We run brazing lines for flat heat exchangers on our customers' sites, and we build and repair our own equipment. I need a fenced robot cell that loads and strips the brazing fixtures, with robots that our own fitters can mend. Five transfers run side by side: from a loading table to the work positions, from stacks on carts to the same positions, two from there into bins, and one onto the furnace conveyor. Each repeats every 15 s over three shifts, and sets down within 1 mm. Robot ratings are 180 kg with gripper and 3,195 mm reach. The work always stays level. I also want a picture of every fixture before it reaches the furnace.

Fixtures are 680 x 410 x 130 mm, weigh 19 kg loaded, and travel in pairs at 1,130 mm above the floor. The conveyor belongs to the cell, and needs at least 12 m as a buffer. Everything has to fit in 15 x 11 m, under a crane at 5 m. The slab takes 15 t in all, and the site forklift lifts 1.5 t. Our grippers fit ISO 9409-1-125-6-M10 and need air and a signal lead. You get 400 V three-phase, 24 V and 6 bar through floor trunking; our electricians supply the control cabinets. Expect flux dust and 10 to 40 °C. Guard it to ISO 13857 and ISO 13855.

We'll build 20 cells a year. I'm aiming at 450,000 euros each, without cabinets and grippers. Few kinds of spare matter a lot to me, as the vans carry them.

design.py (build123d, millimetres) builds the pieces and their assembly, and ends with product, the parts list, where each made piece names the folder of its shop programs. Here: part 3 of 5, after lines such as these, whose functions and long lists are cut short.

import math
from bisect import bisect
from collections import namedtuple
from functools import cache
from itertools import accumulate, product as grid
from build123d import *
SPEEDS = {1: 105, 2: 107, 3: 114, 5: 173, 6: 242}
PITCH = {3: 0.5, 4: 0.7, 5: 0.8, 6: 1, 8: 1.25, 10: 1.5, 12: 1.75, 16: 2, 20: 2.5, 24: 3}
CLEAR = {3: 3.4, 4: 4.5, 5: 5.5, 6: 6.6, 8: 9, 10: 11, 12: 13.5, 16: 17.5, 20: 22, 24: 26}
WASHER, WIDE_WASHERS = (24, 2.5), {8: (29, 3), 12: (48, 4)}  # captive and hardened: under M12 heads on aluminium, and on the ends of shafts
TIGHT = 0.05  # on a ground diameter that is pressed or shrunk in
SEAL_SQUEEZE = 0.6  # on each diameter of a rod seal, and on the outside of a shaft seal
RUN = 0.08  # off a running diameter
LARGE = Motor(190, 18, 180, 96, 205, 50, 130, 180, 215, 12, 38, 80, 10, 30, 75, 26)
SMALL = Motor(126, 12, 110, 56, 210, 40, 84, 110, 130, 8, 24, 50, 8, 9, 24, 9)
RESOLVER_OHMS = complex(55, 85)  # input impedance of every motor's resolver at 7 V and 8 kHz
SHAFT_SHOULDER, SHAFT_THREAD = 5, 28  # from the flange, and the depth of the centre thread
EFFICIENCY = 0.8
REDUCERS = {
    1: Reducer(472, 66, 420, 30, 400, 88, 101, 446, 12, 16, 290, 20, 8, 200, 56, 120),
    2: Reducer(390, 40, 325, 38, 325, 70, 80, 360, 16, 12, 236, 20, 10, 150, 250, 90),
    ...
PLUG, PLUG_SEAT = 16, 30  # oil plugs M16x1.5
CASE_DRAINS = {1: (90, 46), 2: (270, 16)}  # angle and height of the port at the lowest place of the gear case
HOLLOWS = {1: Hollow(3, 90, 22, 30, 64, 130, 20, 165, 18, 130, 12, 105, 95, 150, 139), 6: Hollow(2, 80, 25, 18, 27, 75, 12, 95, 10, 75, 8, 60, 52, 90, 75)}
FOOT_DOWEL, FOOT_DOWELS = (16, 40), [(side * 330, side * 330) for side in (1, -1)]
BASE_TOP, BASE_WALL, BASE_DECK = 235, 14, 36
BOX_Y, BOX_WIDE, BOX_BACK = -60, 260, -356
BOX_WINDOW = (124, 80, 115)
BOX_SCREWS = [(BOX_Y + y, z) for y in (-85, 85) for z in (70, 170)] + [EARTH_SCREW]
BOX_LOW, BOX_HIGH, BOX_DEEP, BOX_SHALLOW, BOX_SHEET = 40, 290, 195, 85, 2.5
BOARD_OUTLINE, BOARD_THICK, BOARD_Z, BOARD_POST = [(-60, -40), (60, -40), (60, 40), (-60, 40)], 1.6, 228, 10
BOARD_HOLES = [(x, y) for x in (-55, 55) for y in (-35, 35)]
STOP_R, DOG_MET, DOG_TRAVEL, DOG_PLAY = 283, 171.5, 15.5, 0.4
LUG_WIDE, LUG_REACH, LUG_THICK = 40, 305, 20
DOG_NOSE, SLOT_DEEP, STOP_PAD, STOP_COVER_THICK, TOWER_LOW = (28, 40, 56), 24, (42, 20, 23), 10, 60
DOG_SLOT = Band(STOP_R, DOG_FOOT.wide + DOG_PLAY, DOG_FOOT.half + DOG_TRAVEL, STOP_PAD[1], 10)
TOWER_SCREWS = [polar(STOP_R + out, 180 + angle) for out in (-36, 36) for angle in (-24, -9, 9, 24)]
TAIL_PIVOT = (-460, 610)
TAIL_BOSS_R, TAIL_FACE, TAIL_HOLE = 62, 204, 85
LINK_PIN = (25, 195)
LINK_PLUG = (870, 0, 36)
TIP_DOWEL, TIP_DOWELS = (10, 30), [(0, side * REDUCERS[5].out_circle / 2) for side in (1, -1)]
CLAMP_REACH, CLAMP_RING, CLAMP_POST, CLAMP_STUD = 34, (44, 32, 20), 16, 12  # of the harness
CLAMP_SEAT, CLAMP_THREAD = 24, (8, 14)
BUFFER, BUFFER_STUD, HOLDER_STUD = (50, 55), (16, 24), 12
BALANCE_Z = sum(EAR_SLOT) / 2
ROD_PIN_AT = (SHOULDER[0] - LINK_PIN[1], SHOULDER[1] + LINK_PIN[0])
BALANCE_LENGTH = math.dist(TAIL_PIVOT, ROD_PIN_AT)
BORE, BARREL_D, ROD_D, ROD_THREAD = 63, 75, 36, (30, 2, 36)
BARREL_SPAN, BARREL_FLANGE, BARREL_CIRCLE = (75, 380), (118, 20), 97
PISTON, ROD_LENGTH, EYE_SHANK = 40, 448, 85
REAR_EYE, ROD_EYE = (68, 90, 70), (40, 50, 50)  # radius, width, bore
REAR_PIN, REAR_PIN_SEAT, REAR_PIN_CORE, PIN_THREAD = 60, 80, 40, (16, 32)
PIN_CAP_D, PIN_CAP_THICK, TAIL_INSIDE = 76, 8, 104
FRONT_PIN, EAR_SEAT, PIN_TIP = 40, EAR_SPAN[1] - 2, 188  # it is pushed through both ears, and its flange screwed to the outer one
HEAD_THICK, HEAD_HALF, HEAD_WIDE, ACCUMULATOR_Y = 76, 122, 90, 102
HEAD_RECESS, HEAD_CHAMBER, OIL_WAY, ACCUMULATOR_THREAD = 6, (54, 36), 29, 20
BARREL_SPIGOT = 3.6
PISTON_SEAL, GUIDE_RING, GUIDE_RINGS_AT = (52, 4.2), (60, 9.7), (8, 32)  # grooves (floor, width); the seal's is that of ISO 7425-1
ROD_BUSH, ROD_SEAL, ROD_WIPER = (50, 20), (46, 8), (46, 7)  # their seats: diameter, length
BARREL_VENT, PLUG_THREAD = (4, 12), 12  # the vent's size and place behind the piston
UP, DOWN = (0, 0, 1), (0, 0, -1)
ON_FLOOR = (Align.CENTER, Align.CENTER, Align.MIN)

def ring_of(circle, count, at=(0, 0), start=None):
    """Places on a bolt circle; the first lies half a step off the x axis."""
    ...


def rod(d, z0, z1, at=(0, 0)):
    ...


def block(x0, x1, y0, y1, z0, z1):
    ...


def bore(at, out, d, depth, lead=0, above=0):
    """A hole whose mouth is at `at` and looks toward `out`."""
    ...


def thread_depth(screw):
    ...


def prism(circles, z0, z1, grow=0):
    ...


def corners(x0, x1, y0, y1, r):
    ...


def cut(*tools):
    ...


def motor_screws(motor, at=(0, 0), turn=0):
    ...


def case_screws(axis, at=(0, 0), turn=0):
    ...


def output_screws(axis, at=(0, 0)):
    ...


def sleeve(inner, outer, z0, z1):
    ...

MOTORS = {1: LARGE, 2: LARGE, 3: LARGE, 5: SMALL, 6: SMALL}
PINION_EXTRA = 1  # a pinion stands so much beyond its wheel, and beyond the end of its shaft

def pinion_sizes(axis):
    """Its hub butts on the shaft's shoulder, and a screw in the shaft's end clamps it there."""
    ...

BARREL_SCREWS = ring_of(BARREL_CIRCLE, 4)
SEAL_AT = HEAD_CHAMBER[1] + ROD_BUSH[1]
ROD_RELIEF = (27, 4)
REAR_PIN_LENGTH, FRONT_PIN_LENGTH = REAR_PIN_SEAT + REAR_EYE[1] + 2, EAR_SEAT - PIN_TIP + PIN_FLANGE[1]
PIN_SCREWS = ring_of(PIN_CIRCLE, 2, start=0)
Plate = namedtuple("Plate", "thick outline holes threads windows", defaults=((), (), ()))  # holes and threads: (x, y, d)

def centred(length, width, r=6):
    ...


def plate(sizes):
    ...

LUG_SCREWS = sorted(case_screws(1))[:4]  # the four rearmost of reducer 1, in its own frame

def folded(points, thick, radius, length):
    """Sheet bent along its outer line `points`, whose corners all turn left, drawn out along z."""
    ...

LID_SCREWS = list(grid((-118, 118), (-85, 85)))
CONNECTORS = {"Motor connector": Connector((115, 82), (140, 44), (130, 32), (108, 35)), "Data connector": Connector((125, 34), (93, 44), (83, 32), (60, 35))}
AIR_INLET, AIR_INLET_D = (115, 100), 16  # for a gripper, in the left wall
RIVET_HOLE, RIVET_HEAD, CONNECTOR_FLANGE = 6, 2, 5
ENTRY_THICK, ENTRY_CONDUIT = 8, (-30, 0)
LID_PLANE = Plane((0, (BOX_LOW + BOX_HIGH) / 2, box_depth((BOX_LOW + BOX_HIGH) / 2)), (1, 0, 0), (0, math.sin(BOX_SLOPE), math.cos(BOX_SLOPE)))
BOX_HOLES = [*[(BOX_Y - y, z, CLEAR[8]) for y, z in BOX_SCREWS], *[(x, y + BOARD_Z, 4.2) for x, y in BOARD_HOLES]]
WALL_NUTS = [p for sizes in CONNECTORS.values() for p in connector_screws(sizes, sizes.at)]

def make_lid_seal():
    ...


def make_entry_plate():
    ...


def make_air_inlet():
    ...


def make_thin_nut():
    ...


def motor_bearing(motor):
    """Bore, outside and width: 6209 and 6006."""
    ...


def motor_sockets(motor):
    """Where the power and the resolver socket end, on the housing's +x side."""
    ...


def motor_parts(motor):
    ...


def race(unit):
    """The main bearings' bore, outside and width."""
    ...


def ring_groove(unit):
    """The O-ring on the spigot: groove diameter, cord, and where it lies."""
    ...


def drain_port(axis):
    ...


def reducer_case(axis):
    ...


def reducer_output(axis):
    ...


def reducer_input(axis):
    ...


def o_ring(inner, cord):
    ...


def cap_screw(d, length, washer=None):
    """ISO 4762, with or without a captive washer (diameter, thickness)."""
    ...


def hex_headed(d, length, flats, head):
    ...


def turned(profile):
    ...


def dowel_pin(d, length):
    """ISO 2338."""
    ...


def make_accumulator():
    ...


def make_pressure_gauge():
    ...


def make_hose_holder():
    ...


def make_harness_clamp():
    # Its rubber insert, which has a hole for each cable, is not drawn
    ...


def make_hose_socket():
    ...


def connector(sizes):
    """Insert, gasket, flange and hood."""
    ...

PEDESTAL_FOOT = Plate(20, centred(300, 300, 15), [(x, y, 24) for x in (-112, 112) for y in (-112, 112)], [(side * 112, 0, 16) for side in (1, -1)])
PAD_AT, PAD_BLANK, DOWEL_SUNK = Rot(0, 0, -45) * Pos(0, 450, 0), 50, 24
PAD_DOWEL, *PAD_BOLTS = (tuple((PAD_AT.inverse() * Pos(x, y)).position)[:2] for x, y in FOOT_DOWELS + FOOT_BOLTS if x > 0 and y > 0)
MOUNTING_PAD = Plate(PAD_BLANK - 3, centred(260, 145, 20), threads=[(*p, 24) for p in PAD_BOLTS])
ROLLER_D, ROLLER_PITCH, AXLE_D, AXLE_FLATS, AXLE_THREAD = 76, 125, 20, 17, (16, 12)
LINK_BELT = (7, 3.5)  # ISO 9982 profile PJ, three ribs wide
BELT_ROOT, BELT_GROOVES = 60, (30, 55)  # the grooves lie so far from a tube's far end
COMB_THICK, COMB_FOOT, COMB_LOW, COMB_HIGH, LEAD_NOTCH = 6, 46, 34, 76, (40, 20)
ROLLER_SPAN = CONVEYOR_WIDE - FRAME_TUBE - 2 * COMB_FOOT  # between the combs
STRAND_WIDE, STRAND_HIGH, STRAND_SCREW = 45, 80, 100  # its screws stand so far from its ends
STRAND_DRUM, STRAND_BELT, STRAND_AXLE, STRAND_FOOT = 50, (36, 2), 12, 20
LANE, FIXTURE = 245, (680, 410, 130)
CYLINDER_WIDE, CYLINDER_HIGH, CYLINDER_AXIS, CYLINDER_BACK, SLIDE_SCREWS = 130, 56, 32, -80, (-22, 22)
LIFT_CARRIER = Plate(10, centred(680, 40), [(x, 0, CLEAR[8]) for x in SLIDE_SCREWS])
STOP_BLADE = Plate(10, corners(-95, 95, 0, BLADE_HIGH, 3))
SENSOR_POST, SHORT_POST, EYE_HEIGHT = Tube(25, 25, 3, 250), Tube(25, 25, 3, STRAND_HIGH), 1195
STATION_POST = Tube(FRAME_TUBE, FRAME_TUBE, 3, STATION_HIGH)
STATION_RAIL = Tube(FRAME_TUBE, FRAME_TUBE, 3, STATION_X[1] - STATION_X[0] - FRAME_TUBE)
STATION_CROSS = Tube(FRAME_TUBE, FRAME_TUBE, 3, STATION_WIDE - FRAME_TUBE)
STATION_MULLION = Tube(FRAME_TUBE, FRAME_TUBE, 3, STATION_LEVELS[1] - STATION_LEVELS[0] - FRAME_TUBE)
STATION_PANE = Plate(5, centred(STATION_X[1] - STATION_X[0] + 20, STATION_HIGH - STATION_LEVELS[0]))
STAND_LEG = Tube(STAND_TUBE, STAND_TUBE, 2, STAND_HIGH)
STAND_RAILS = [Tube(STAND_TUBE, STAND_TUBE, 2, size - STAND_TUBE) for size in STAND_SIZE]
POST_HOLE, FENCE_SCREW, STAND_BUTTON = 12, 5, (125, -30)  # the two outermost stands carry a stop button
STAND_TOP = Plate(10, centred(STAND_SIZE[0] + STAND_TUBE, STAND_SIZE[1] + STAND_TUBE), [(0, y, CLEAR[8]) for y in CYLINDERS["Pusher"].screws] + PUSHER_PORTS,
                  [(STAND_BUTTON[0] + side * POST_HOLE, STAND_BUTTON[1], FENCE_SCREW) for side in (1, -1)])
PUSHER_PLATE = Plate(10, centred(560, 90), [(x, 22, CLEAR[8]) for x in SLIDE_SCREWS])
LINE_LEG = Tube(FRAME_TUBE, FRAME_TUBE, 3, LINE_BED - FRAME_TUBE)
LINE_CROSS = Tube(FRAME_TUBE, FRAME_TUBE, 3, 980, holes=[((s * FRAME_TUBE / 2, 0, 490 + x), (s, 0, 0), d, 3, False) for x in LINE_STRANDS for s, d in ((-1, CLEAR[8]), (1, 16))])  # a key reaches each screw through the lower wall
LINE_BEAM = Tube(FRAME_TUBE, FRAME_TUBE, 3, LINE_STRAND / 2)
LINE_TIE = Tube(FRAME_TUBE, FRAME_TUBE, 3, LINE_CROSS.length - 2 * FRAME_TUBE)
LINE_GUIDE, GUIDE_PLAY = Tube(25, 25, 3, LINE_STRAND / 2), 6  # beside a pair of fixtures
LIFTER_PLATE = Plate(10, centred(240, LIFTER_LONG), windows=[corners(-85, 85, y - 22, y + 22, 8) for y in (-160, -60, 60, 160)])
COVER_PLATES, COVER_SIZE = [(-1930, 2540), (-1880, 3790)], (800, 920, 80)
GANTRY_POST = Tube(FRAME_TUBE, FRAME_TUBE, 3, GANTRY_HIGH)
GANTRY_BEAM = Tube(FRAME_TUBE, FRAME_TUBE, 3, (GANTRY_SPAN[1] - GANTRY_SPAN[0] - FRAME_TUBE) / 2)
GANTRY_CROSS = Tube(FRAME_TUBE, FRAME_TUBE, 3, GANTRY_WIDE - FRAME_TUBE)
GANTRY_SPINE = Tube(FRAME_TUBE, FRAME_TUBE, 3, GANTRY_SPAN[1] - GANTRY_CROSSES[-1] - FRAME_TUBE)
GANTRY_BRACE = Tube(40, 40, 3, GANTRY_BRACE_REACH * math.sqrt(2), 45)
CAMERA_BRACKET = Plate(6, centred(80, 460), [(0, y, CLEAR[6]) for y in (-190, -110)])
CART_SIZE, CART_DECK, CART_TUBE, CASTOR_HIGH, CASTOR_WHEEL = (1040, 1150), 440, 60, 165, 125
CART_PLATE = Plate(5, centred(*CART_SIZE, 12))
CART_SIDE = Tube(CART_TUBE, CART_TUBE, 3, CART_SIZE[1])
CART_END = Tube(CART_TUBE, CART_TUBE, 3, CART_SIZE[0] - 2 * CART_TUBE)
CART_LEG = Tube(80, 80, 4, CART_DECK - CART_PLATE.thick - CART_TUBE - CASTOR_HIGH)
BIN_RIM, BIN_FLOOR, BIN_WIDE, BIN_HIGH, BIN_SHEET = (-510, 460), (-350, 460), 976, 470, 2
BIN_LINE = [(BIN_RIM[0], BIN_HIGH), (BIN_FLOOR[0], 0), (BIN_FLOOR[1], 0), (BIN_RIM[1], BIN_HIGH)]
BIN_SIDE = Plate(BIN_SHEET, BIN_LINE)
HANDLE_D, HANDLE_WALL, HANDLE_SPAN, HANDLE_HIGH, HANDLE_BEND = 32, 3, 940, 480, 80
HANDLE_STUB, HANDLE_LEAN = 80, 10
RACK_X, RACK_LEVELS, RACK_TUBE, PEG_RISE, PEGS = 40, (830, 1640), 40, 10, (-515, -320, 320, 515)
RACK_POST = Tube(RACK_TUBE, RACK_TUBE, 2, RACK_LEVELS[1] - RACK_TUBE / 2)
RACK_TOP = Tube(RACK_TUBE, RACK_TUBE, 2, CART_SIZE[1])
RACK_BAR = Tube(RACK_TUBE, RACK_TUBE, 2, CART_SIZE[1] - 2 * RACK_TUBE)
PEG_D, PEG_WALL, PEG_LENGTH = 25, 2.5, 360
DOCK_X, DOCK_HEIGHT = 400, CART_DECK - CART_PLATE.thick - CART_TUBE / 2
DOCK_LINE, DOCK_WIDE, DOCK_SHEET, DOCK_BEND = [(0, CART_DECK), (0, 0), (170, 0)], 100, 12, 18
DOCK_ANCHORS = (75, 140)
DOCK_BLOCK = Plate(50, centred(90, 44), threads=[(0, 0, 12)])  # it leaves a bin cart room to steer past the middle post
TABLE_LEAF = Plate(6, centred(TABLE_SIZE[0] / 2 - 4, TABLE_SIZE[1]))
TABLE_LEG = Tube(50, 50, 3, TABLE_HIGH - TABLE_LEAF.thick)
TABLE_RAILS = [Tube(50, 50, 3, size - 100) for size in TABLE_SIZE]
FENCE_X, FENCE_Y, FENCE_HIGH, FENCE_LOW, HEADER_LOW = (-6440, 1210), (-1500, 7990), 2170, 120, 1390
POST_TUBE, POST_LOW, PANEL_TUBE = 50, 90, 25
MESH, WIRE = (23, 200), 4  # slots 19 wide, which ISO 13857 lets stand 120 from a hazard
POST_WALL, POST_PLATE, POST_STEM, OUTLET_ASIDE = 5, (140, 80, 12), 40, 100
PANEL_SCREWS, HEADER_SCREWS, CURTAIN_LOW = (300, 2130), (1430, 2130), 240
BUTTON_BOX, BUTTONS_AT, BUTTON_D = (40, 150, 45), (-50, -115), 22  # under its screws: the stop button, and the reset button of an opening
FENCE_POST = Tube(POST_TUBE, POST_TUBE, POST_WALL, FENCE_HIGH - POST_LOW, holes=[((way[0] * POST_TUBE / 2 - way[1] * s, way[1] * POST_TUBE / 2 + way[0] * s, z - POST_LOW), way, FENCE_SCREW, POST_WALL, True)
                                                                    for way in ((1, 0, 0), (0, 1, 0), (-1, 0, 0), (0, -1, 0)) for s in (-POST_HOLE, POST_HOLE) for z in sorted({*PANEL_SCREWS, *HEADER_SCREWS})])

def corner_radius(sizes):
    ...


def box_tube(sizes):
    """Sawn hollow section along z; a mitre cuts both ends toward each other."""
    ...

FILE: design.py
def make_lift_carrier(): return plate(LIFT_CARRIER)
def make_stop_blade(): return plate(STOP_BLADE)
def make_station_post(): return box_tube(STATION_POST)
def make_station_rail(): return box_tube(STATION_RAIL)
def make_station_cross(): return box_tube(STATION_CROSS)
def make_station_mullion(): return box_tube(STATION_MULLION)
def make_station_pane(): return plate(STATION_PANE)
def make_stand_leg(): return box_tube(STAND_LEG)
def make_stand_end(): return box_tube(STAND_RAILS[0])
def make_stand_side(): return box_tube(STAND_RAILS[1])
def make_stand_top(): return plate(STAND_TOP)
def make_pusher_plate(): return plate(PUSHER_PLATE)
def make_line_leg(): return box_tube(LINE_LEG)
def make_line_cross(): return box_tube(LINE_CROSS)
def make_line_beam(): return box_tube(LINE_BEAM)
def make_line_tie(): return box_tube(LINE_TIE)
def make_line_guide(): return box_tube(LINE_GUIDE)
def make_lifter_plate(): return plate(LIFTER_PLATE)
def make_gantry_post(): return box_tube(GANTRY_POST)
def make_gantry_beam(): return box_tube(GANTRY_BEAM)
def make_gantry_cross(): return box_tube(GANTRY_CROSS)
def make_gantry_spine(): return box_tube(GANTRY_SPINE)
def make_gantry_brace(): return box_tube(GANTRY_BRACE)
def make_camera_bracket(): return plate(CAMERA_BRACKET)
def make_cart_plate(): return plate(CART_PLATE)
def make_cart_side(): return box_tube(CART_SIDE)
def make_cart_end(): return box_tube(CART_END)
def make_cart_leg(): return box_tube(CART_LEG)
def make_dock_block(): return plate(DOCK_BLOCK)
def make_bin_side(): return plate(BIN_SIDE)
def make_rack_post(): return box_tube(RACK_POST)
def make_rack_top(): return box_tube(RACK_TOP)
def make_rack_bar(): return box_tube(RACK_BAR)
def make_table_leaf(): return plate(TABLE_LEAF)
def make_table_leg(): return box_tube(TABLE_LEG)
def make_table_side(): return box_tube(TABLE_RAILS[0])
def make_table_end(): return box_tube(TABLE_RAILS[1])
def make_fence_post(): return box_tube(FENCE_POST)


def make_mounting_pad():
    with BuildPart() as part:
        add(plate(MOUNTING_PAD))
        cut(bore((*PAD_DOWEL, MOUNTING_PAD.thick), UP, FOOT_DOWEL[0], DOWEL_SUNK))
    return part.part


def make_bin_shell():
    with BuildPart() as part:
        add(folded(BIN_LINE, BIN_SHEET, BIN_SHEET, BIN_WIDE))
    return part.part


def make_dock_bracket():
    with BuildPart() as part:
        add(folded(DOCK_LINE, DOCK_SHEET, DOCK_BEND, DOCK_WIDE))
        cut(bore((DOCK_SHEET, DOCK_HEIGHT, DOCK_WIDE / 2), (1, 0, 0), CLEAR[12], DOCK_SHEET), *[bore((x, DOCK_SHEET, DOCK_WIDE / 2), (0, 1, 0), CLEAR[12], DOCK_SHEET) for x in DOCK_ANCHORS])
    return part.part


def make_rack_peg():
    with BuildPart() as part:
        add(sleeve(PEG_D - 2 * PEG_WALL, PEG_D, -PEG_D, PEG_LENGTH))
        split(bisect_by=Plane((0, 0, 0), z_dir=(-math.tan(math.radians(PEG_RISE)), 0, 1)))
    return part.part


def make_cart_handle():
    half = HANDLE_SPAN / 2
    top = half - (HANDLE_HIGH - HANDLE_STUB) * math.tan(math.radians(HANDLE_LEAN))
    with BuildPart() as part:
        with BuildLine(Plane.XZ) as path:
            FilletPolyline((-half, 0), (-half, HANDLE_STUB), (-top, HANDLE_HIGH), (top, HANDLE_HIGH), (half, HANDLE_STUB), (half, 0), radius=HANDLE_BEND)
        with BuildSketch(), Locations((-half, 0)):
            Circle(HANDLE_D / 2)
            Circle(HANDLE_D / 2 - HANDLE_WALL, mode=Mode.SUBTRACT)
        sweep(path=path.line)
    return part.part


# ================================================================ bought parts of the cell, and the work
def mesh_panel(bay, low, screws):
    """A framed panel of welded mesh between two posts; it lies in xy, y up from the floor."""
    half, t, middle = bay / 2 - 0.5, PANEL_TUBE, (low + FENCE_HIGH) / 2
    with BuildPart() as part:
        with BuildSketch():
            with Locations((0, middle)):
                Rectangle(2 * half, FENCE_HIGH - low)
                Rectangle(2 * half - 2 * t, FENCE_HIGH - low - 4 * t, mode=Mode.SUBTRACT)
                Rectangle(2 * half, 2 * t) if low == FENCE_LOW else Rectangle(t, FENCE_HIGH - low)
            with Locations([(s * (bay / 2 - POST_HOLE), y) for s in (1, -1) for y in screws]):
                Circle(CLEAR[FENCE_SCREW] / 2, mode=Mode.SUBTRACT)
        extrude(amount=t)
        across, up = int((2 * half - 2 * t) // MESH[0]), int((FENCE_HIGH - low - 4 * t) // MESH[1])
        wires = [block(x - WIRE / 2, x + WIRE / 2, low + t, FENCE_HIGH - t, 4, 4 + WIRE) for x in (MESH[0] * (k - (across - 1) / 2) for k in range(across))]
        wires += [block(t - half - 2, half - t + 2, y - WIRE / 2, y + WIRE / 2, 4 + WIRE, 4 + 2 * WIRE) for y in (middle + MESH[1] * (k - (up - 1) / 2) for k in range(up))]
        add(wires)
    return part.part


def make_floor_anchor():
    with BuildPart() as part:
        add([hex_headed(20, PEDESTAL_FOOT.thick, 30, 21), rod(37, 0, 3), rod(20, 0, 40)])
    return part.part


def make_post_foot():
    inner = POST_TUBE - 2 * FENCE_POST.wall + TIGHT
    with BuildPart() as part:
        add([prism(centred(*POST_PLATE[:2], 14), 0, POST_PLATE[2]), rod(POST_STEM, 0, POST_LOW), prism(centred(POST_TUBE, POST_TUBE, corner_radius(FENCE_POST)), POST_LOW - 8, POST_LOW)])
        add(prism(centred(inner, inner, POST_WALL), POST_LOW, POST_LOW + 120))
        cut(*[rod(CLEAR[10], 0, POST_PLATE[2], p[:2]) for p in centred(*POST_PLATE[:2], 14)])
    return part.part


def make_light_curtain():
    with BuildPart() as part:
        add(block(-11, 11, CURTAIN_LOW, FENCE_HIGH - 10, 0, PANEL_TUBE))
        add(block(-11, 11, PANEL_SCREWS[0] + 20, PANEL_SCREWS[1] - 20, PANEL_TUBE, 50))
        cut(*[rod(CLEAR[FENCE_SCREW], 0, PANEL_TUBE, (0, y)) for y in PANEL_SCREWS])
    return part.part


def button_box(buttons):
    wide, long, deep = BUTTON_BOX
    with BuildPart() as part:
        add([prism(corners(-wide / 2, wide / 2, -long, 12, 4), 0, PANEL_TUBE), prism(corners(-wide / 2, wide / 2, -long, -15, 4), 0, deep)])
        cut(*[rod(CLEAR[FENCE_SCREW], 0, PANEL_TUBE, (side * POST_HOLE, 0)) for side in (1, -1)], *[rod(BUTTON_D, deep - 20, deep, (0, y)) for y in BUTTONS_AT[:buttons]])
    return part.part


def photo_eye(head):
    """A clip round a post, with a head beside it that looks toward +y."""
    half = SENSOR_POST.w / 2 + 4
    with BuildPart() as part:
        add(block(-half, half + head, -half, half, 0, 36))
        cut(prism(centred(SENSOR_POST.w, SENSOR_POST.h, corner_radius(SENSOR_POST)), 0, 36), block(-1, 1, -half, 0, 0, 36))
    return part.part


ROLLER_TUBE, ROLLER_CAPS = ROLLER_SPAN - 12, (20, 70)


def roller_core(motor):
    """The axle with its flats and its threaded end; a motor roller's carries the motor."""
    tube, seat, end = ROLLER_TUBE / 2, ROLLER_SPAN / 2, ROLLER_SPAN / 2 + COMB_THICK
    with BuildPart() as part:
        add([rod(AXLE_D, -end - 6, end - 0.5), rod(60 if motor else 24, ROLLER_CAPS[0] + 0.1 - tube, tube - ROLLER_CAPS[1] - 0.1)])
        cut(*[block(*sorted((side * AXLE_FLATS / 2, side * AXLE_D)), -AXLE_D, AXLE_D, *span) for side in (1, -1) for span in ((seat, end + 6), (-end - 6, 2 - seat))])
        add(rod(AXLE_THREAD[0], seat, end + AXLE_THREAD[1]))
    return part.part


def make_roller_shell():
    tube, r, root, half, hole = ROLLER_TUBE / 2, ROLLER_D / 2, BELT_ROOT / 2, LINK_BELT[0] / 2, (AXLE_D + RUN) / 2
    grooves = [(q, tube - at + along) for at in BELT_GROOVES[::-1] for q, along in ((r, -half - 4), (root, -half), (root, half), (r, half + 4))]
    inner = [(hole, tube - ROLLER_CAPS[1]), (r - 3, tube - ROLLER_CAPS[1]), (r - 3, ROLLER_CAPS[0] - tube), (hole, ROLLER_CAPS[0] - tube)]
    return turned([(hole, -tube), (r, -tube), *grooves, (r, tube), (hole, tube), *inner])


def endless(span, wheel, wide, thick):
    """A belt round two wheels that lie span apart along x."""
    wheels = [(x, 0, wheel / 2) for x in (0, span)]
    with BuildPart() as part:
        add(prism(wheels, -wide / 2, wide / 2, thick))
        cut(prism(wheels, -wide / 2, wide / 2))
    return part.part


DRUM_HEIGHT = STRAND_HIGH - STRAND_BELT[1] - STRAND_DRUM / 2


def drum_places(length):
    return [side * (length / 2 - 30) for side in (-1, 1)]


def strand_frame(length):
    """A channel with the slider bed and the two axles."""
    half, inner, top = length / 2, STRAND_BELT[0] / 2 + 0.2, STRAND_HIGH - STRAND_BELT[1]
    with BuildPart() as part:
        Box(length, STRAND_WIDE, top, align=ON_FLOOR)
        cut(block(-half, half, -inner, inner, STRAND_FOOT, top))
        add([block(60 - half, half - 60, -inner, inner, top - 6, top), *[bore((x, inner, DRUM_HEIGHT), (0, 1, 0), STRAND_AXLE - RUN, 2 * inner) for x in drum_places(length)]])
        cut(*[rod(8, 0, 14, (s * (half - STRAND_SCREW), 0)) for s in (1, -1)])
    return part.part


def cylinder_body(sizes):
    front = CYLINDER_BACK + sizes.long
    with BuildPart() as part:
        add(block(-CYLINDER_WIDE / 2, CYLINDER_WIDE / 2, CYLINDER_BACK, front, 0, CYLINDER_HIGH))
        cut(bore((0, CYLINDER_BACK + 65 + sizes.stroke, CYLINDER_AXIS), (0, 1, 0), 32, sizes.stroke + 20), bore((0, front, CYLINDER_AXIS), (0, 1, 0), 16, 40))
        cut(*[bore((x, front, CYLINDER_AXIS), (0, 1, 0), 20, sizes.long) for x in (-44, 44)], *[rod(8, 0, 13, (0, y)) for y in sizes.screws])
    return part.part


def cylinder_slide(sizes):
    with BuildPart() as part:
        add(block(-60, 60, sizes.reach - 16, sizes.reach, 8, 54))
        add([bore((x, sizes.reach - 10, CYLINDER_AXIS), (0, 1, 0), d - RUN, sizes.reach - 55 - CYLINDER_BACK) for x, d in ((-44, 20), (0, 16), (44, 20))])
        add(bore((0, CYLINDER_BACK + 65, CYLINDER_AXIS), (0, 1, 0), 32 - RUN, 20))
        cut(*[bore((x, sizes.reach, CYLINDER_AXIS), (0, 1, 0), 8, 14) for x in SLIDE_SCREWS])
    return part.part


def make_camera():
    with BuildPart() as part:
        add([block(-35, 35, -220, -80, 0, 70), bore((0, -220, 35), (0, 1, 0), 44, 150), bore((0, -340, 35), (0, 1, 0), 70, 40)])
        cut(*[rod(6, 0, 12, (x, y)) for x, y, _ in CAMERA_BRACKET.holes])
    return part.part


def make_castor_fork():
    inner = CART_LEG.w - 2 * CART_LEG.wall + TIGHT
    with BuildPart() as part:
        add([prism(centred(inner, inner, 4), CASTOR_HIGH, CASTOR_HIGH + 40), prism(centred(90, 90), CASTOR_HIGH - 8, CASTOR_HIGH), rod(84, CASTOR_WHEEL + 8, CASTOR_HIGH - 8)])
        add([prism([(0, CASTOR_WHEEL / 2, 14), (0, CASTOR_WHEEL - 8, 28)], z, z + 5).rotate(Axis.X, 90) for z in (-28, 23)])
        add(bore((0, 28, CASTOR_WHEEL / 2), (0, 1, 0), 12, 56))
        add(block(30, 95, -18, 18, CASTOR_WHEEL + 10, CASTOR_WHEEL + 16))  # brake pedal
    return part.part


def make_castor_wheel():
    r = CASTOR_WHEEL / 2
    return turned([(6, -23), (16, -23), (16, -20), (r - 6, -20), (r, -12), (r, 12), (r - 6, 20), (16, 20), (16, 23), (6, 23)])


def fixture_core(count):
    """Cooler cores in their brazing fixtures, one on another."""
    long, wide, high = FIXTURE
    with BuildPart() as part:
        add(block(10 - long / 2, long / 2 - 10, 10 - wide / 2, wide / 2 - 10, 0, count * high - 6))
        add([block(-long / 2, long / 2, -wide / 2, wide / 2, z, z + 20) for k in range(count) for z in (k * high, k * high + 70)])
        add([block(x - 12, x + 12, 2 - wide / 2, wide / 2 - 2, 0, count * high - 8) for x in range(-280, 281, 140)])  # clamp bars
        add([block(2 - long / 2, long / 2 - 2, y - 12, y + 12, 0, count * high - 8) for y in (-140, 0, 140)])
    return part.part


def make_top_sheet():
    return plate(Plate(6, centred(FIXTURE[0] - 20, FIXTURE[1] - 20)))


def make_cover_plate():
    with BuildPart() as part:
        Box(*COVER_SIZE, align=ON_FLOOR)
        add(block(-150, 150, -150, 150, COVER_SIZE[2], COVER_SIZE[2] + 15))
        cut(rod(50, COVER_SIZE[2] - 20, COVER_SIZE[2] + 15), *[rod(14, COVER_SIZE[2] - 20, COVER_SIZE[2] + 15, p) for circle in (340, 800) for p in ring_of(circle, 4)])
    return part.part


# ================================================================ putting it together
PLACES, BODIES, PIECES, SHAPES = {}, {"floor": []}, {}, {}
JOINS, JOINTS, DRIVES, COUPLES, LOOPS, STOPS, CABLES, TOOLS, ANCHORED, ORDER = ([] for _ in range(10))
ORANGE, DARK, BLACK, GREY, PALE, ZINC = "#e8820c paint", "#3a3a3c paint", "#161616 paint", "#8e9296 paint", "#dce6fa paint", "zinc steel"
S235, DUCTILE, ALLOY, CASE_STEEL = "mild steel S235", "ductile iron", "alloy steel 42CrMo4", "case-hardening steel 16MnCr5"
SIDE = Rot(90, 0, 0)
ALONG = {"x": Rot(0, 90, 0), "y": Rot(-90, 0, 0), "z": Rot(0, 0, 0)}


def made(name, material, finish, folder=None, **more):
    folder = folder or name.lower().replace(" ", "_")
    PIECES[name], SHAPES[name] = {"folder": folder, "material": material, "finish": finish, **more}, globals()["make_" + folder]


def bought(name, sold_as, shape, finish=None, material=None, grams=None, **more):
    PIECES[name] = {"bought": sold_as, **{k: v for k, v in (("finish", finish), ("material", material), ("grams", grams)) if v}, **more}
    SHAPES[name] = shape


def thread(male, d, start, end, pitch=None):
    return {"male": male, "d": d, "pitch": pitch or PITCH[d], "from": list(start), "to": list(end)}


def put(name, place, body="floor"):
    PLACES.setdefault(name, []).append(place)
    copy = f"{name}-{len(PLACES[name])}"
    BODIES.setdefault(body, []).append(copy)
    return copy


def copies(name):
    shape = SHAPES[name]()
    return [place * shape for place in PLACES[name]]


def spot(frame, at=(0, 0, 0)):
    return [round(v, 3) for v in (frame * Pos(*at)).position]


def heading(frame, way=UP):
    return [round(v, 5) for v in (frame * Pos(*way)).position - frame.position]


def step(steps, what, frame=Location(), way=UP, travel=200):
    steps.append({"put": [what] if isinstance(what, str) else list(what), "from": heading(frame, way), "travel": travel})
    return what


def group(name, steps, into, frame, way, travel):
    into.append({"group": name, "steps": steps})
    step(into, "@" + name, frame, way, travel)


# Screws are class 10.9 with a locking coat; the rod eye's thread is locked, and the motors' flanges sealed, with anaerobic compound, which is not drawn
def screw_in(steps, d, length, frames, body="floor", travel=0, washer=None):
    """Cap screws whose heads bear on z = 0 of these frames, which all look one way."""
    name = f"{'Washer screw' if washer else 'Screw'} M{d}x{length}"
    if washer:
        bought(name, f"socket cap screw M{d} x {length}, class 10.9, with captive hardened washer {washer[0]} x {washer[1]}", lambda: cap_screw(d, length, washer), "blackened steel", "steel",
               threads=[thread(True, d, (0, 0, 0), (0, 0, washer[1] - length))])
    else:
        bought(name, f"ISO4762 M{d}x{length}", lambda: cap_screw(d, length))
    step(steps, [put(name, frame, body) for frame in frames], frames[0], UP, travel or length + 5)


def on(frame, places, z, flip=False):
    return [frame * Pos(*p[:2], z) * Rot(180 * flip, 0, 0) for p in places]


def hinge(name, base, moves, frame, way=UP, **more):
    JOINTS.append({"name": name, "type": "hinge", "on": base, "moves": moves, "at": spot(frame), "axis": heading(frame, way), **more})


# ---------------------------------------------------------------- the arm's pieces
made("Base", DUCTILE, DARK)
made("Column", DUCTILE, ORANGE)
made("Link arm", DUCTILE, ORANGE)
made("Forearm", "aluminium A356", ORANGE)
made("Wrist housing", "aluminium A356", ORANGE)
made("Tool flange", "steel C45", "blackened steel")
made("Rear eye", "structural steel S355", BLACK)
made("Balancer barrel", "structural steel S355", BLACK)
made("Balancer head", "structural steel S355", BLACK, threads=[thread(False, 20, (0, s * ACCUMULATOR_Y, 0), (0, s * ACCUMULATOR_Y, ACCUMULATOR_THREAD + 2), 1.5) for s in (1, -1)])
made("Piston rod", ALLOY, "chrome", threads=[thread(True, ROD_THREAD[0], (0, 0, ROD_LENGTH + ROD_RELIEF[1]), (0, 0, ROD_LENGTH + ROD_THREAD[2]), ROD_THREAD[1])])
made("Rod eye", "structural steel S355", "blackened steel", threads=[thread(False, ROD_THREAD[0], (-EYE_SHANK, 0, 0), (ROD_THREAD[2] + 4 - EYE_SHANK, 0, 0), ROD_THREAD[1])])
made("Rear pin", ALLOY, "blackened steel")
made("Front pin", ALLOY, "blackened steel")
made("Pin cap", "structural steel S355", "blackened steel")
made("Stop lug", "structural steel S355", "blackened steel")
made("Stop dog", ALLOY, "blackened steel")
made("Stop cover", "structural steel S355", "blackened steel")
made("Shoulder bracket", S235, GREY)
made("Elbow bracket", S235, GREY)
made("Wrist bracket", S235, GREY)
made("Junction box", "steel DC01", DARK)
made("Junction front", "steel DC01", DARK)
made("Junction lid", "steel DC01", GREY)
made("Resolver board", "FR4", "green")
RESOLVER = f"resolver (input {RESOLVER_OHMS.real:g} + j{RESOLVER_OHMS.imag:g} ohm at 8 kHz)"
MOTOR_NAMES = {LARGE: ("Large motor", f"AC servo motor 400 V, 30 N m 24 A at standstill, 17 N m 8 kW at 4500 rpm, with shaft seal, 24 V 55 N m holding brake, Pt1000 and {RESOLVER}"),
               SMALL: ("Small motor", f"AC servo motor 400 V, 9 N m 7.2 A at standstill, 6 N m 2.8 kW at 4500 rpm, with shaft seal, 24 V 18 N m holding brake, Pt1000 and {RESOLVER}")}
MOTOR_SHARES = {"housing": (0.27, "#222224 paint", "aluminium"), "stator": (0.38, "copper", "steel"), "rotor": (0.2, "steel", "steel"), "brake": (0.11, "blackened steel", "steel"),
                "resolver": (0.012, "brass", "steel"), "bearing": (0.014, "steel", "steel")}

for motor, (label, sold_as) in MOTOR_NAMES.items():
    for role, (share, finish, material) in MOTOR_SHARES.items():
        bought(f"{label} {role}", sold_as, lambda motor=motor, role=role: motor_parts(motor)[role], finish, material, round(1000 * share * motor.kg))
    PIECES[f"{label} rotor"]["threads"] = [thread(False, motor.screw, (0, 0, motor.shaft_length), (0, 0, motor.shaft_length - SHAFT_THREAD))]
for axis, unit in REDUCERS.items():
    sold_as, grams = f"two-stage cycloidal reducer {unit.flange_d} mm, ratio {unit.ratio}{', hollow' * (axis in HOLLOWS)}, with {'drain port, ' * (axis in CASE_DRAINS)}main bearings and lip seal", 1000 * unit.kg
    inner, outer, width = race(unit)
    holes = [thread(False, unit.out_screw, (*p, unit.face), (*p, unit.face - thread_depth(unit.out_screw))) for p in output_screws(axis)]
    port = {"threads": [thread(False, PLUG, *(spot(drain_port(axis).location, (0, 0, z)) for z in (0, -20)), 1.5)]} if axis in CASE_DRAINS else {}
    bought(f"Reducer {axis} case", sold_as, lambda axis=axis: reducer_case(axis), DARK if axis in HOLLOWS else ORANGE, "steel", round(0.37 * grams), **port)
    bought(f"Reducer {axis} output", sold_as, lambda axis=axis: reducer_output(axis), "steel", "steel", round((0.42 if axis == 6 else 0.55) * grams), threads=holes)
    bought(f"Reducer {axis} input", sold_as, lambda axis=axis: reducer_input(axis), "steel", "steel", {1: 6000, 2: 1400, 3: 3200, 5: 1100, 6: 1100}[axis])
    bought(f"Reducer {axis} main bearing", sold_as, lambda sizes=(inner, outer, 0, width): sleeve(*sizes), "steel", "steel", round(0.03 * grams))
    bought(f"Reducer {axis} lip seal", sold_as, lambda sizes=(outer - 12, outer, 0, 7): sleeve(*sizes), "black rubber", "rubber NBR", 60)
    bought(f"Reducer {axis} ring", "ORING {}x{}".format(*ring_groove(unit)[:2]), lambda unit=unit: o_ring(*ring_groove(unit)[:2]))
for axis, stage in HOLLOWS.items():
    made(f"Centre gear {axis}", CASE_STEEL, "steel")
    made(f"Pinion {axis}", CASE_STEEL, "steel")
    made(f"Cable tube {axis}", "structural steel S355", "blackened steel")
    middle, sold_as = (stage.sleeve + stage.bearing_d) / 2, f"deep groove ball bearing {stage.sleeve} x {stage.bearing_d} x {stage.bearing}, sealed and greased for life"
    bought(f"Gear bearing {axis} inner", sold_as, lambda s=stage, m=middle: turned([(s.sleeve / 2, 0), (m / 2 - 2, 0), (m / 2 - 2, 3), (m / 2 + 1, 3), (m / 2 + 1, s.bearing - 3), (m / 2 - 2, s.bearing - 3), (m / 2 - 2, s.bearing), (s.sleeve / 2, s.bearing)]), "steel", "steel")
    bought(f"Gear bearing {axis} outer", sold_as, lambda s=stage, m=middle: turned([(m / 2, 0), (s.bearing_d / 2, 0), (s.bearing_d / 2, s.bearing), (m / 2, s.bearing), (m / 2, s.bearing - 2.95), (m / 2 + 1.04, s.bearing - 2.95), (m / 2 + 1.04, 2.95), (m / 2, 2.95)]), "steel", "steel")
    bought(f"Tube seal {axis}", f"rotary shaft seal {stage.tube} x {stage.seal_d} x {stage.seal}, NBR", lambda s=stage: sleeve(s.tube, s.seal_d + SEAL_SQUEEZE / 2, 0, s.seal), "black rubber", "rubber NBR")
bought("Rear bush", "bronze plain bush 60 x 70 x 90, self-lubricating", lambda: sleeve(REAR_PIN, REAR_EYE[2] + TIGHT, -REAR_EYE[1] / 2, REAR_EYE[1] / 2), "bronze", "phosphor bronze")
bought("Front bush", "bronze plain bush 40 x 50 x 50, self-lubricating", lambda: sleeve(FRONT_PIN + TIGHT, ROD_EYE[2] + TIGHT, -ROD_EYE[1] / 2, ROD_EYE[1] / 2), "bronze", "phosphor bronze")
bought("Rod bush", "bronze plain bush 36 x 50 x 20 with oil groove", lambda: sleeve(ROD_D, ROD_BUSH[0] + TIGHT, 0, ROD_BUSH[1]), "bronze", "phosphor bronze")
bought("Accumulator", "diaphragm accumulator 0.75 l, 350 bar, nitrogen, with burst disc, M20x1.5 with captive seal", make_accumulator, BLACK, "steel", 4000, threads=[thread(True, 20, (0, 0, 0), (0, 0, -ACCUMULATOR_THREAD), 1.5)])
bought("Pressure gauge", "pressure gauge 40 mm, 400 bar, M12x1.5 with captive seal", make_pressure_gauge, "steel", "steel", 120, threads=[thread(True, 12, (0, 0, 0), (0, 0, -PLUG_THREAD), 1.5)])
bought("Filling plug", "self-closing filling coupling 400 bar, M12x1.5 with captive seal", lambda: hex_headed(12, PLUG_THREAD, 17, 8), ZINC, "steel", threads=[thread(True, 12, (0, 0, 0), (0, 0, -PLUG_THREAD), 1.5)])
bought("Oil plug", "magnetic screw plug M16x1.5 with captive seal", lambda: hex_headed(PLUG, PLUG, 19, 9), "blackened steel", "steel", threads=[thread(True, PLUG, (0, 0, 0), (0, 0, -PLUG), 1.5)])
bought("Vent plug", "filler plug M16x1.5 with 0.3 bar vent valve and captive seal", lambda: hex_headed(PLUG, PLUG, 19, 16), "blackened steel", "steel", threads=[thread(True, PLUG, (0, 0, 0), (0, 0, -PLUG), 1.5)])
bought("Core plug", "ribbed push-in blanking plug for a 36-38 mm hole", lambda r=LINK_PLUG[2] / 2: turned([(0, -12), (r - 1, -12), (r + 0.2, -9), (r + 0.2, 0), (r + 5, 0), (r + 4, 2), (0, 3)]), "#e8e4dc plastic", "TPU")
bought("Rod seal", "compact rod seal 36 x 46 x 7 for 400 bar, polyurethane", lambda: sleeve(ROD_D - SEAL_SQUEEZE, ROD_SEAL[0] + SEAL_SQUEEZE, 1, ROD_SEAL[1]), "black rubber", "TPU")
bought("Rod wiper", "press-in rod wiper 36 x 46 x 7, polyurethane", lambda: sleeve(ROD_D - SEAL_SQUEEZE / 2, ROD_WIPER[0] + SEAL_SQUEEZE / 2, -ROD_WIPER[1], 0), "black rubber", "TPU")
bought("Piston seal", "compact piston seal 63 x 52 x 4.2 for 400 bar, polyurethane slide ring on a rubber energiser", lambda: sleeve(PISTON_SEAL[0] - SEAL_SQUEEZE, BORE + SEAL_SQUEEZE, -2, 2), "black rubber", "TPU")
bought("Guide ring", "piston guide band 9.5 x 1.5, bronze-filled PTFE, cut for a 63 bore", lambda: sleeve(GUIDE_RING[0], BORE - RUN, -4.75, 4.75), "brown plastic", "PTFE", flexible=True)
bought("Head ring", "ORING 69x3", lambda: o_ring(69, 3))
bought("Buffer", "stop pin 50 x 55 with polyurethane sleeve, steel core and stud M16, class 10.9",
       lambda: turned([(0, -BUFFER_STUD[1]), (BUFFER_STUD[0] / 2, -BUFFER_STUD[1]), (BUFFER_STUD[0] / 2, 0), (BUFFER[0] / 2, 0), (BUFFER[0] / 2, BUFFER[1] - 4), (BUFFER[0] / 2 - 4, BUFFER[1]), (0, BUFFER[1])]),
       "black plastic", "steel", 700, threads=[thread(True, BUFFER_STUD[0], (0, 0, 0), (0, 0, -BUFFER_STUD[1]))])
bought("Stop pad", "polyurethane buffer block 42 x 23 x 20, 95 Shore A", lambda: plate(Plate(STOP_PAD[2], centred(*STOP_PAD[:2], 9))), "black rubber", "TPU")
bought("Sunk screw", "ISO10642 M8x25", lambda: turned([(0, -25), (4, -25), (4, -4.95), (8.95, 0), (0, 0)]))
bought("Hose holder", "hinged conduit holder 56 mm on an M12 stud", make_hose_holder, "black plastic", "PA6", 200, threads=[thread(True, 12, (0, 0, 0), (0, 0, -HOLDER_STUD))])
bought("Harness clamp", "hinged cable clamp 32 mm with rubber insert, on an M8 stud", make_harness_clamp, "black plastic", "PA6", 40,
       threads=[thread(True, CLAMP_THREAD[0], (0, 0, 0), (0, 0, -CLAMP_STUD))])
bought("Hose socket", "flanged conduit socket 56 mm", make_hose_socket, "black plastic", "PA6", 180)
bought("Motor connector", "heavy-duty modular connector size 24B, 500 V 40 A with earth contact, keyed, with hood", lambda: connector(CONNECTORS["Motor connector"]), DARK, "aluminium", 900)
bought("Data connector", "heavy-duty connector size 10B, 24 V and signals, keyed, with hood", lambda: connector(CONNECTORS["Data connector"]), DARK, "aluminium", 500)
bought("Lid seal", "self-adhesive EPDM foam sealing strip 10 x 3", make_lid_seal, "black rubber", "foam")
bought("Entry plate", "split cable entry plate with strain relief for a 124 x 80 cut-out, IP65", make_entry_plate, "black rubber", "TPU")
bought("Air inlet", "push-in bulkhead union for 8 mm hose, M16x1.5, with seal", make_air_inlet, "nickel", "brass", threads=[thread(True, AIR_INLET_D, (0, 0, 0), (0, 0, -20), 1.5)])
bought("Thin nut", "ISO4035 M16x1.5", make_thin_nut)
bought("Rivet nut", "blind rivet nut M4 with 2 mm spacer head, sheet 0.5-3, steel",
       lambda: turned([(2, -10), (RIVET_HOLE / 2, -10), (RIVET_HOLE / 2, 0), (4.5, 0), (4.5, RIVET_HEAD), (2.35, RIVET_HEAD), (2.35, -5.5), (2, -5.5)]), ZINC, "steel", threads=[thread(False, 4, (0, 0, -5.5), (0, 0, -10))])
bought("Foot bolt", "ISO4017 M24x60", lambda: hex_headed(24, 60, 36, 15))
bought("Foot dowel", "ISO2338 {}x{}".format(*FOOT_DOWEL), lambda: dowel_pin(*FOOT_DOWEL))
bought("Wrist dowel", "ISO2338 {}x{}".format(*TIP_DOWEL), lambda: dowel_pin(*TIP_DOWEL))
bought("Board post", f"STANDOFF M3x{BOARD_POST}", lambda: sleeve(3, 4.2, 0, BOARD_POST))
bought("Board screw", "ISO7045 M3x6", lambda: turned([(0, -6), (1.5, -6), (1.5, 0), (2.8, 0), (2.8, 1.1), (1.6, 2.4), (0, 2.4)]))


def screw_length(grip, d):
    length = (grip + 2 * d - 1) // 5 * 5
    return length if length < 70 else length // 10 * 10 + 5 * (length == 85)


def total_ratio(axis):
    return REDUCERS[axis].ratio * (HOLLOWS[axis].wheel / HOLLOWS[axis].pinion if axis in HOLLOWS else 1)


def fit_reducer(steps, axis, case_at, output_at, input_at, case_body, output_body, input_body):
    """Builds the reducer up with its O-ring (and cable tube and centre gear), and screws it to its casting."""
    unit, own = REDUCERS[axis], []
    parts = {"case": put(f"Reducer {axis} case", case_at, case_body), "output": put(f"Reducer {axis} output", output_at, output_body), "input": put(f"Reducer {axis} input", input_at, input_body)}
    inner = [put(f"Reducer {axis} main bearing", case_at * Pos(0, 0, z), case_body) for z in (5 - unit.spigot, unit.body - 8 - race(unit)[2])]
    built_in = [copy for role, copy in parts.items() if role != "input" or axis not in HOLLOWS]
    own.append({"put": [*built_in, *inner, put(f"Reducer {axis} lip seal", case_at * Pos(0, 0, unit.body - 7), case_body)]})
    step(own, put(f"Reducer {axis} ring", case_at * Pos(0, 0, ring_groove(unit)[2]), case_body), case_at, DOWN, 250)
    if axis in HOLLOWS:
        stage = HOLLOWS[axis]
        top = -stage.gear_at - stage.width
        tube = step(own, put(f"Cable tube {axis}", case_at * Pos(0, 0, unit.face) * Rot(180, 0, 0), output_body), case_at, UP, 300)
        # A hollow reducer's input sleeve is delivered beside it. It stands on the anvil to take its gear and bearing, and then slides in over the tube.
        bench = [{"put": [parts["input"]]}]
        parts["wheel"] = step(bench, put(f"Centre gear {axis}", input_at * Pos(0, 0, top), input_body), case_at, DOWN, 150)
        rings = [put(f"Gear bearing {axis} {ring}", case_at * Pos(0, 0, top - 4 - stage.bearing), body) for ring, body in (("inner", input_body), ("outer", case_body))]
        step(bench, rings, case_at, DOWN, 120)
        group(f"{parts['input']} unit", bench, own, case_at, DOWN, 260)
        seal = step(steps, put(f"Tube seal {axis}", case_at * Pos(0, 0, top - 5 - stage.bearing - stage.seal), case_body), case_at, UP, 200)
        housing = BODIES[case_body][0]
        JOINS.extend([[tube, parts["output"], "press"], [parts["wheel"], parts["input"], "press"], [rings[0], parts["input"], "press"], [seal, housing, "press"]])
    if axis in CASE_DRAINS:
        port = case_at * drain_port(axis).location
        step(own, put("Oil plug", port, case_body), port, UP, 30)
    if axis == 5:
        dowels = step(own, [put("Wrist dowel", place, output_body) for place in on(output_at, TIP_DOWELS, unit.face - TIP_DOWEL[1] / 2)], case_at, UP, 30)
        JOINS.extend([dowel, parts["output"], "press"] for dowel in dowels)
    group(f"{parts['case']} unit", own, steps, case_at, UP, 260)
    screw_in(steps, unit.case_screw, screw_length(unit.flange, unit.case_screw), on(case_at, [p for p in case_screws(axis) if p not in LUG_SCREWS], unit.flange), case_body)
    if axis == 1:
        step(steps, put("Stop lug", case_at * Pos(0, 0, unit.flange), case_body), case_at, UP, 60)
        screw_in(steps, unit.case_screw, 110, on(case_at, LUG_SCREWS, unit.flange + LUG_THICK), case_body)
    return parts


def fit_motor(steps, joint, axis, at, rotor_at, body, reducer):
    """Screws the motor on, and couples it to its joint through the reducer."""
    motor, rotor_body, unit = MOTORS[axis], joint + " rotor", REDUCERS[axis]
    label = MOTOR_NAMES[motor][0]
    fixed = {role: put(f"{label} {role}", at, body) for role in ("housing", "stator", "brake", "resolver")}
    bearings = [put(f"{label} bearing", at * Pos(0, 0, z), body) for z in (-6 - motor_bearing(motor)[2], -motor.length)]
    rotor = put(f"{label} rotor", rotor_at, rotor_body)
    hinge(rotor_body, body, rotor_body, at * Pos(0, 0, -motor.length / 2))
    if axis in HOLLOWS:
        stage, own = HOLLOWS[axis], [{"put": [*fixed.values(), *bearings, rotor]}]
        wheel = step(own, put(f"Pinion {axis}", rotor_at * Pos(0, 0, SHAFT_SHOULDER + pinion_sizes(axis)[-1]), rotor_body), at, UP, 90)
        screw_in(own, motor.screw, 25, [rotor_at * Pos(0, 0, motor.shaft_length + PINION_EXTRA)], rotor_body, washer=WIDE_WASHERS[motor.screw])
        group(f"{rotor} unit", own, steps, at, DOWN, 400)
        JOINS.append([wheel, rotor, "press"])
        COUPLES.append({"follows": joint + " gear", "drive": joint, "ratio": unit.ratio, "between": [reducer["input"], reducer["output"]], "unit": True})
        COUPLES.append({"follows": rotor_body, "drive": joint + " gear", "ratio": -stage.wheel / stage.pinion, "between": [wheel, reducer["wheel"]]})
    else:
        step(steps, [*fixed.values(), *bearings, rotor], at, DOWN, 300)
        COUPLES.append({"follows": rotor_body, "drive": joint, "ratio": unit.ratio, "between": [reducer["input"], reducer["output"]], "unit": True})
    screw_in(steps, motor.screw, 35 if motor is LARGE else 25, on(at, motor_screws(motor), -motor.plate, True), body)
    gain = total_ratio(axis) * EFFICIENCY
    DRIVES.append({"joint": joint, "by": [fixed["stator"], rotor], "rated": int(motor.torque * gain // 10 * 10), "peak": int(motor.peak * gain // 10 * 10), "speed": SPEEDS[axis], "brake": True})
    return [(body, at, p, (-1, 0, 0)) for p in motor_sockets(motor)]


def bolt_output(steps, axis, output_at, grip, body, places=None, washer=None):
    unit = REDUCERS[axis]
    screw_in(steps, unit.out_screw, screw_length(grip + (math.ceil(washer[1]) if washer else 0), unit.out_screw), on(output_at, places or output_screws(axis), unit.face + grip), body, washer=washer)


def fit_drag_stop(steps, name, frame):
    """The base with the dog, its pads and its cover. The dog slides freely, and stays where the lug leaves it."""
    at, own = frame * Pos(0, 0, BASE_TOP - SLOT_DEEP), [{"put": [base := put("Base", frame)]}]
    pads = step(own, [put("Stop pad", at * Rot(0, 0, side * DOG_SLOT.half) * Pos(-STOP_R, -side * STOP_PAD[1] / 2, 0)) for side in (-1, 1)], at, UP, 40)
    dog = step(own, put("Stop dog", at * Pos(-STOP_R, 0, 0), name), at, UP, 40)
    step(own, put("Stop cover", at * Pos(0, 0, SLOT_DEEP)), at, UP, 50)
    step(own, [put("Sunk screw", place) for place in on(frame, TOWER_SCREWS, BASE_TOP + STOP_COVER_THICK)], at, UP, 30)
    group(base + " unit", own, steps, frame, DOWN, 100)
    JOINS.extend([pad, base, "glue"] for pad in pads)
    hinge(name, "floor", name, at * Pos(0, 0, SLOT_DEEP / 2), range=[-DOG_TRAVEL, DOG_TRAVEL])
    STOPS.extend({"joint": name, "at": side * DOG_TRAVEL, "between": [dog, pad]} for side, pad in zip((-1, 1), pads))


def fit_pin_cap(steps, at, body, gap=0):
    """A cap and its screw, which reaches the rear pin across this gap."""
    step(steps, put("Pin cap", at, body), at, UP, 250)
    screw_in(steps, PIN_THREAD[0], 35 + gap, [at * Pos(0, 0, PIN_CAP_THICK)], body, 280)


def fit_balancer(name, column_at, link_at, column, link):
    """The hydropneumatic counterbalance between the column's tail and the link arm's ears."""
    tilt = math.degrees(math.atan2(ROD_PIN_AT[1] - TAIL_PIVOT[1], ROD_PIN_AT[0] - TAIL_PIVOT[0]))
    frame, cylinder, piston, own = column_at * Pos(*TAIL_PIVOT, BALANCE_Z) * Rot(0, 0, tilt), name + " cylinder", name + " piston", []
    at = lambda x: frame * Pos(x, 0, 0) * ALONG["x"]
    head_at, rod_at, eye_at = at(BARREL_SPAN[1]), at(BALANCE_LENGTH - EYE_SHANK - ROD_LENGTH), frame * Pos(BALANCE_LENGTH, 0, 0)
    own.append({"put": [rear := put("Rear eye", frame, cylinder)]})
    barrel = step(own, put("Balancer barrel", at(BARREL_SPAN[0]), cylinder), head_at)
    bush = step(own, put("Rear bush", frame, cylinder), frame)
    rod_steps = [{"put": [put("Piston rod", rod_at, piston)]}]
    step(rod_steps, put("Piston seal", rod_at * Pos(0, 0, PISTON / 2), piston), rod_at, DOWN, 40)
    rod_steps.append({"put": [put("Guide ring", rod_at * Pos(0, 0, z), piston) for z in GUIDE_RINGS_AT], "in_place": "opened"})
    group(name + " piston rod", rod_steps, own, head_at, UP, 320)
    step(own, put("Head ring", head_at * Pos(0, 0, (BARREL_SPIGOT + HEAD_RECESS) / 2), cylinder), head_at, UP, 220)
    head_steps = [{"put": [head := put("Balancer head", head_at, cylinder)]}]
    step(head_steps, put("Rod seal", head_at * Pos(0, 0, SEAL_AT), cylinder), head_at, DOWN, 70)
    guide = step(head_steps, put("Rod bush", head_at * Pos(0, 0, HEAD_CHAMBER[1]), cylinder), head_at, DOWN, 70)
    wiper = step(head_steps, put("Rod wiper", head_at * Pos(0, 0, HEAD_THICK), cylinder), head_at, UP, 20)
    group(name + " head", head_steps, own, head_at, UP, 220)
    screw_in(own, 10, 90, on(head_at, BARREL_SCREWS, HEAD_THICK), cylinder)
    step(own, [put("Accumulator", place, cylinder) for place in on(head_at, [(0, s * ACCUMULATOR_Y) for s in (1, -1)], 0, True)], head_at, DOWN, 30)
    for piece, side in (("Pressure gauge", 1), ("Filling plug", -1)):
        place = head_at * Pos(0, side * HEAD_HALF, OIL_WAY) * Rot(-90 * side, 0, 0) * Rot(0, 0, 180)
        step(own, put(piece, place, cylinder), place, UP, 20)
    rod_eye = step(own, put("Rod eye", eye_at, piston), head_at, UP, 50)
    front_bush = step(own, put("Front bush", eye_at, piston), frame, UP, 60)
    # it is slid on the rear pin, and swung up between the ears
    swing = {"at": spot(frame), "axis": heading(frame), "angle": -12}
    ORDER.extend([{"group": name, "steps": own}, {"put": ["@" + name], "turn": swing, "from": heading(frame), "travel": 300}])
    fit_pin_cap(ORDER, column_at * Pos(*TAIL_PIVOT, TAIL_FACE - REAR_PIN_SEAT + REAR_PIN_LENGTH), column)
    pin_at = link_at * Pos(*LINK_PIN, PIN_TIP)
    step(ORDER, put("Front pin", pin_at, link), frame)
    screw_in(ORDER, 8, 20, on(pin_at, PIN_SCREWS, FRONT_PIN_LENGTH), link)
    JOINS.extend([[rear, barrel, "weld"], [bush, rear, "press"], [guide, head, "press"], [wiper, head, "press"], [front_bush, rod_eye, "press"]])
    hinge(name + " swing", column, cylinder, frame, range=[-16, 12])
    JOINTS.append({"name": name + " stroke", "type": "slide", "on": cylinder, "moves": piston, "at": spot(head_at), "axis": heading(head_at), "range": [-8, 240]})
    LOOPS.append({"between": [piston, link], "at": spot(eye_at), "axis": heading(frame)})


def fit_junction_box(frame):
    """Box, resolver board, connectors and lid; gives where the cables start."""
    at, own = frame * Plane((BOX_BACK, BOX_Y, 0), (0, -1, 0), (-1, 0, 0)).location, []
    board_at, half = at * Pos(0, BOARD_Z, BOARD_POST), BOX_WIDE / 2
    own.append({"put": [box := put("Junction box", at)]})
    posts = step(own, [put("Board post", place) for place in on(board_at, BOARD_HOLES, -BOARD_POST)], at, DOWN, 20)
    JOINS.extend([post, box, "press"] for post in posts)
    front_at, wall_at = at * LID_PLANE.location, at * Plane.YZ.offset(half).location
    JOINS.append([front := step(own, put("Junction front", front_at), at), box, "weld"])
    for sheet, face, places in ((box, wall_at, WALL_NUTS), (front, front_at, LID_SCREWS)):
        JOINS.extend([nut, sheet, "crimp"] for nut in step(own, [put("Rivet nut", place) for place in on(face, places, 0)], face, UP, 15))
    JOINS.append([step(own, put("Entry plate", at * Pos(0, BOX_WINDOW[2], 0)), at), box, "press"])
    step(own, put("Resolver board", board_at), at)
    step(own, [put("Board screw", place) for place in on(board_at, BOARD_HOLES, BOARD_THICK)], at, UP, 12)
    inlet_at = at * Pos(-half, *AIR_INLET) * Rot(0, -90, 0)
    step(own, put("Air inlet", inlet_at), inlet_at, UP, 30)
    step(own, put("Thin nut", inlet_at * Pos(0, 0, -BOX_SHEET) * Rot(180, 0, 0)), inlet_at, DOWN, 30)
    plugs = [wall_at * Pos(*sizes.at, 0) for sizes in CONNECTORS.values()]
    step(own, [put(name, place) for name, place in zip(CONNECTORS, plugs)], wall_at, UP, 30)
    screw_in(own, 4, 16, on(wall_at, WALL_NUTS, RIVET_HEAD + CONNECTOR_FLANGE))
    group(box + " unit", own, ORDER, at, UP, 100)
    screw_in(ORDER, 8, 16, on(at, BOX_HOLES[:len(BOX_SCREWS)], BOX_SHEET))
    JOINS.append([step(ORDER, put("Lid seal", front_at), front_at, UP, 20), front, "glue"])
    step(ORDER, put("Junction lid", front_at * Pos(0, 0, RIVET_HEAD)), front_at, UP, 60)
    screw_in(ORDER, 4, 16, on(front_at, LID_SCREWS, RIVET_HEAD + BOX_SHEET))
    return at, board_at, plugs


def cable(d, points, finish="black rubber"):
    CABLES.append({"d": d, "finish": finish, "through": [[body, spot(frame, at), heading(frame, tuple(Vector(way).normalized()))] for body, frame, at, way in points]})


def beside(points, across, over):
    """The same way for a neighbour in a bundle."""
    moved = []
    for body, frame, at, way in points:
        side = (Vector(0, 0, 1) if abs(Vector(way).normalized().Z) < 0.9 else Vector(-1, 0, 0) * math.copysign(1, way[2])).cross(Vector(way)).normalized()
        moved.append((body, frame, tuple(Vector(at) + side * over + Vector(way).normalized().cross(side) * across), way))
    return moved


# Each arm's cabinet is left out; its two cables end at the base connectors.
#   Drive rails: 400 V three-phase from the cabinet's five servo channels, which are fused there, by the motor connector.
#     Motors 1, 2, 3: 24 A rated, 65 A peak for a second, 4 x 4 mm2. Motors 5, 6: 7.2 A rated, 21 A peak, 4 x 1.5 mm2.
#     All are wound for 1.25 N m/A, so their back EMF is 337 V at most (axis 2, 4,458 rpm). A drive's rated torque is that at standstill.
#   Brake rail: 24 V 5 A from the cabinet's brake outputs, a pair in each motor cable (1.2 A large, 0.6 A small).
#   Logic rail: 24 V 0.3 A by the data connector to the resolver board and its 500 mA fuse; its sockets feed the five resolvers and winding sensors; it answers by RS-485.
#   The stop buttons and light curtains act on the cabinets' safety inputs, which cut the drive rails and drop the brakes.
#   Earth: a core in each motor cable, and a lead from the motor connector to the base's earth screw.
#   The thick conduit takes a gripper's air from the air inlet, and its lead from the data connector, to the hollow flange, where both are capped.
#   Behind the entry plate the harness drops short of the fork-lift tunnel, hangs in a loop in the pedestal, and rises free through axis 1:
#   1,030 mm of torsion cable take the 185 degrees. For transport the loop is tied up in the base, between the two tunnels.
#   Harness and conduit are held on both sides of axes 2, 3 and 5. Between the two holds each stands free in a service loop, which rolls as the joint turns.
#   The harness is drawn without its ties and protective sleeves
TWIST_SPAN, LOOP_DOWN, LOOP_OUT = (-540, 490), 110, 210


def hanging_loop(base, box_at, entry, up_x, up_z):
    """From its hole in the entry plate to where it rises through the hollow."""
    (across, up), down = entry, (0, -1, 0)
    z, x = across - BOX_Y, 0.7 * up - LOOP_OUT
    loop = [((0.7 * up - 282, 40, z), down), ((x, -75, z), (0.3, -1, 0)), ((x, TWIST_SPAN[0], z), down), (((x + up_x) / 2, TWIST_SPAN[0] - LOOP_DOWN + 0.7 * up, (z + up_z) / 2), (1, 0, (up_z - z) / LOOP_OUT)),
            ((up_x, TWIST_SPAN[0], up_z), (0, 1, 0))]
    return [("floor", box_at, (across, BOX_WINDOW[2] + up, depth), DOWN) for depth in (ENTRY_THICK, 0)] + [("floor", base, *point) for point in loop]
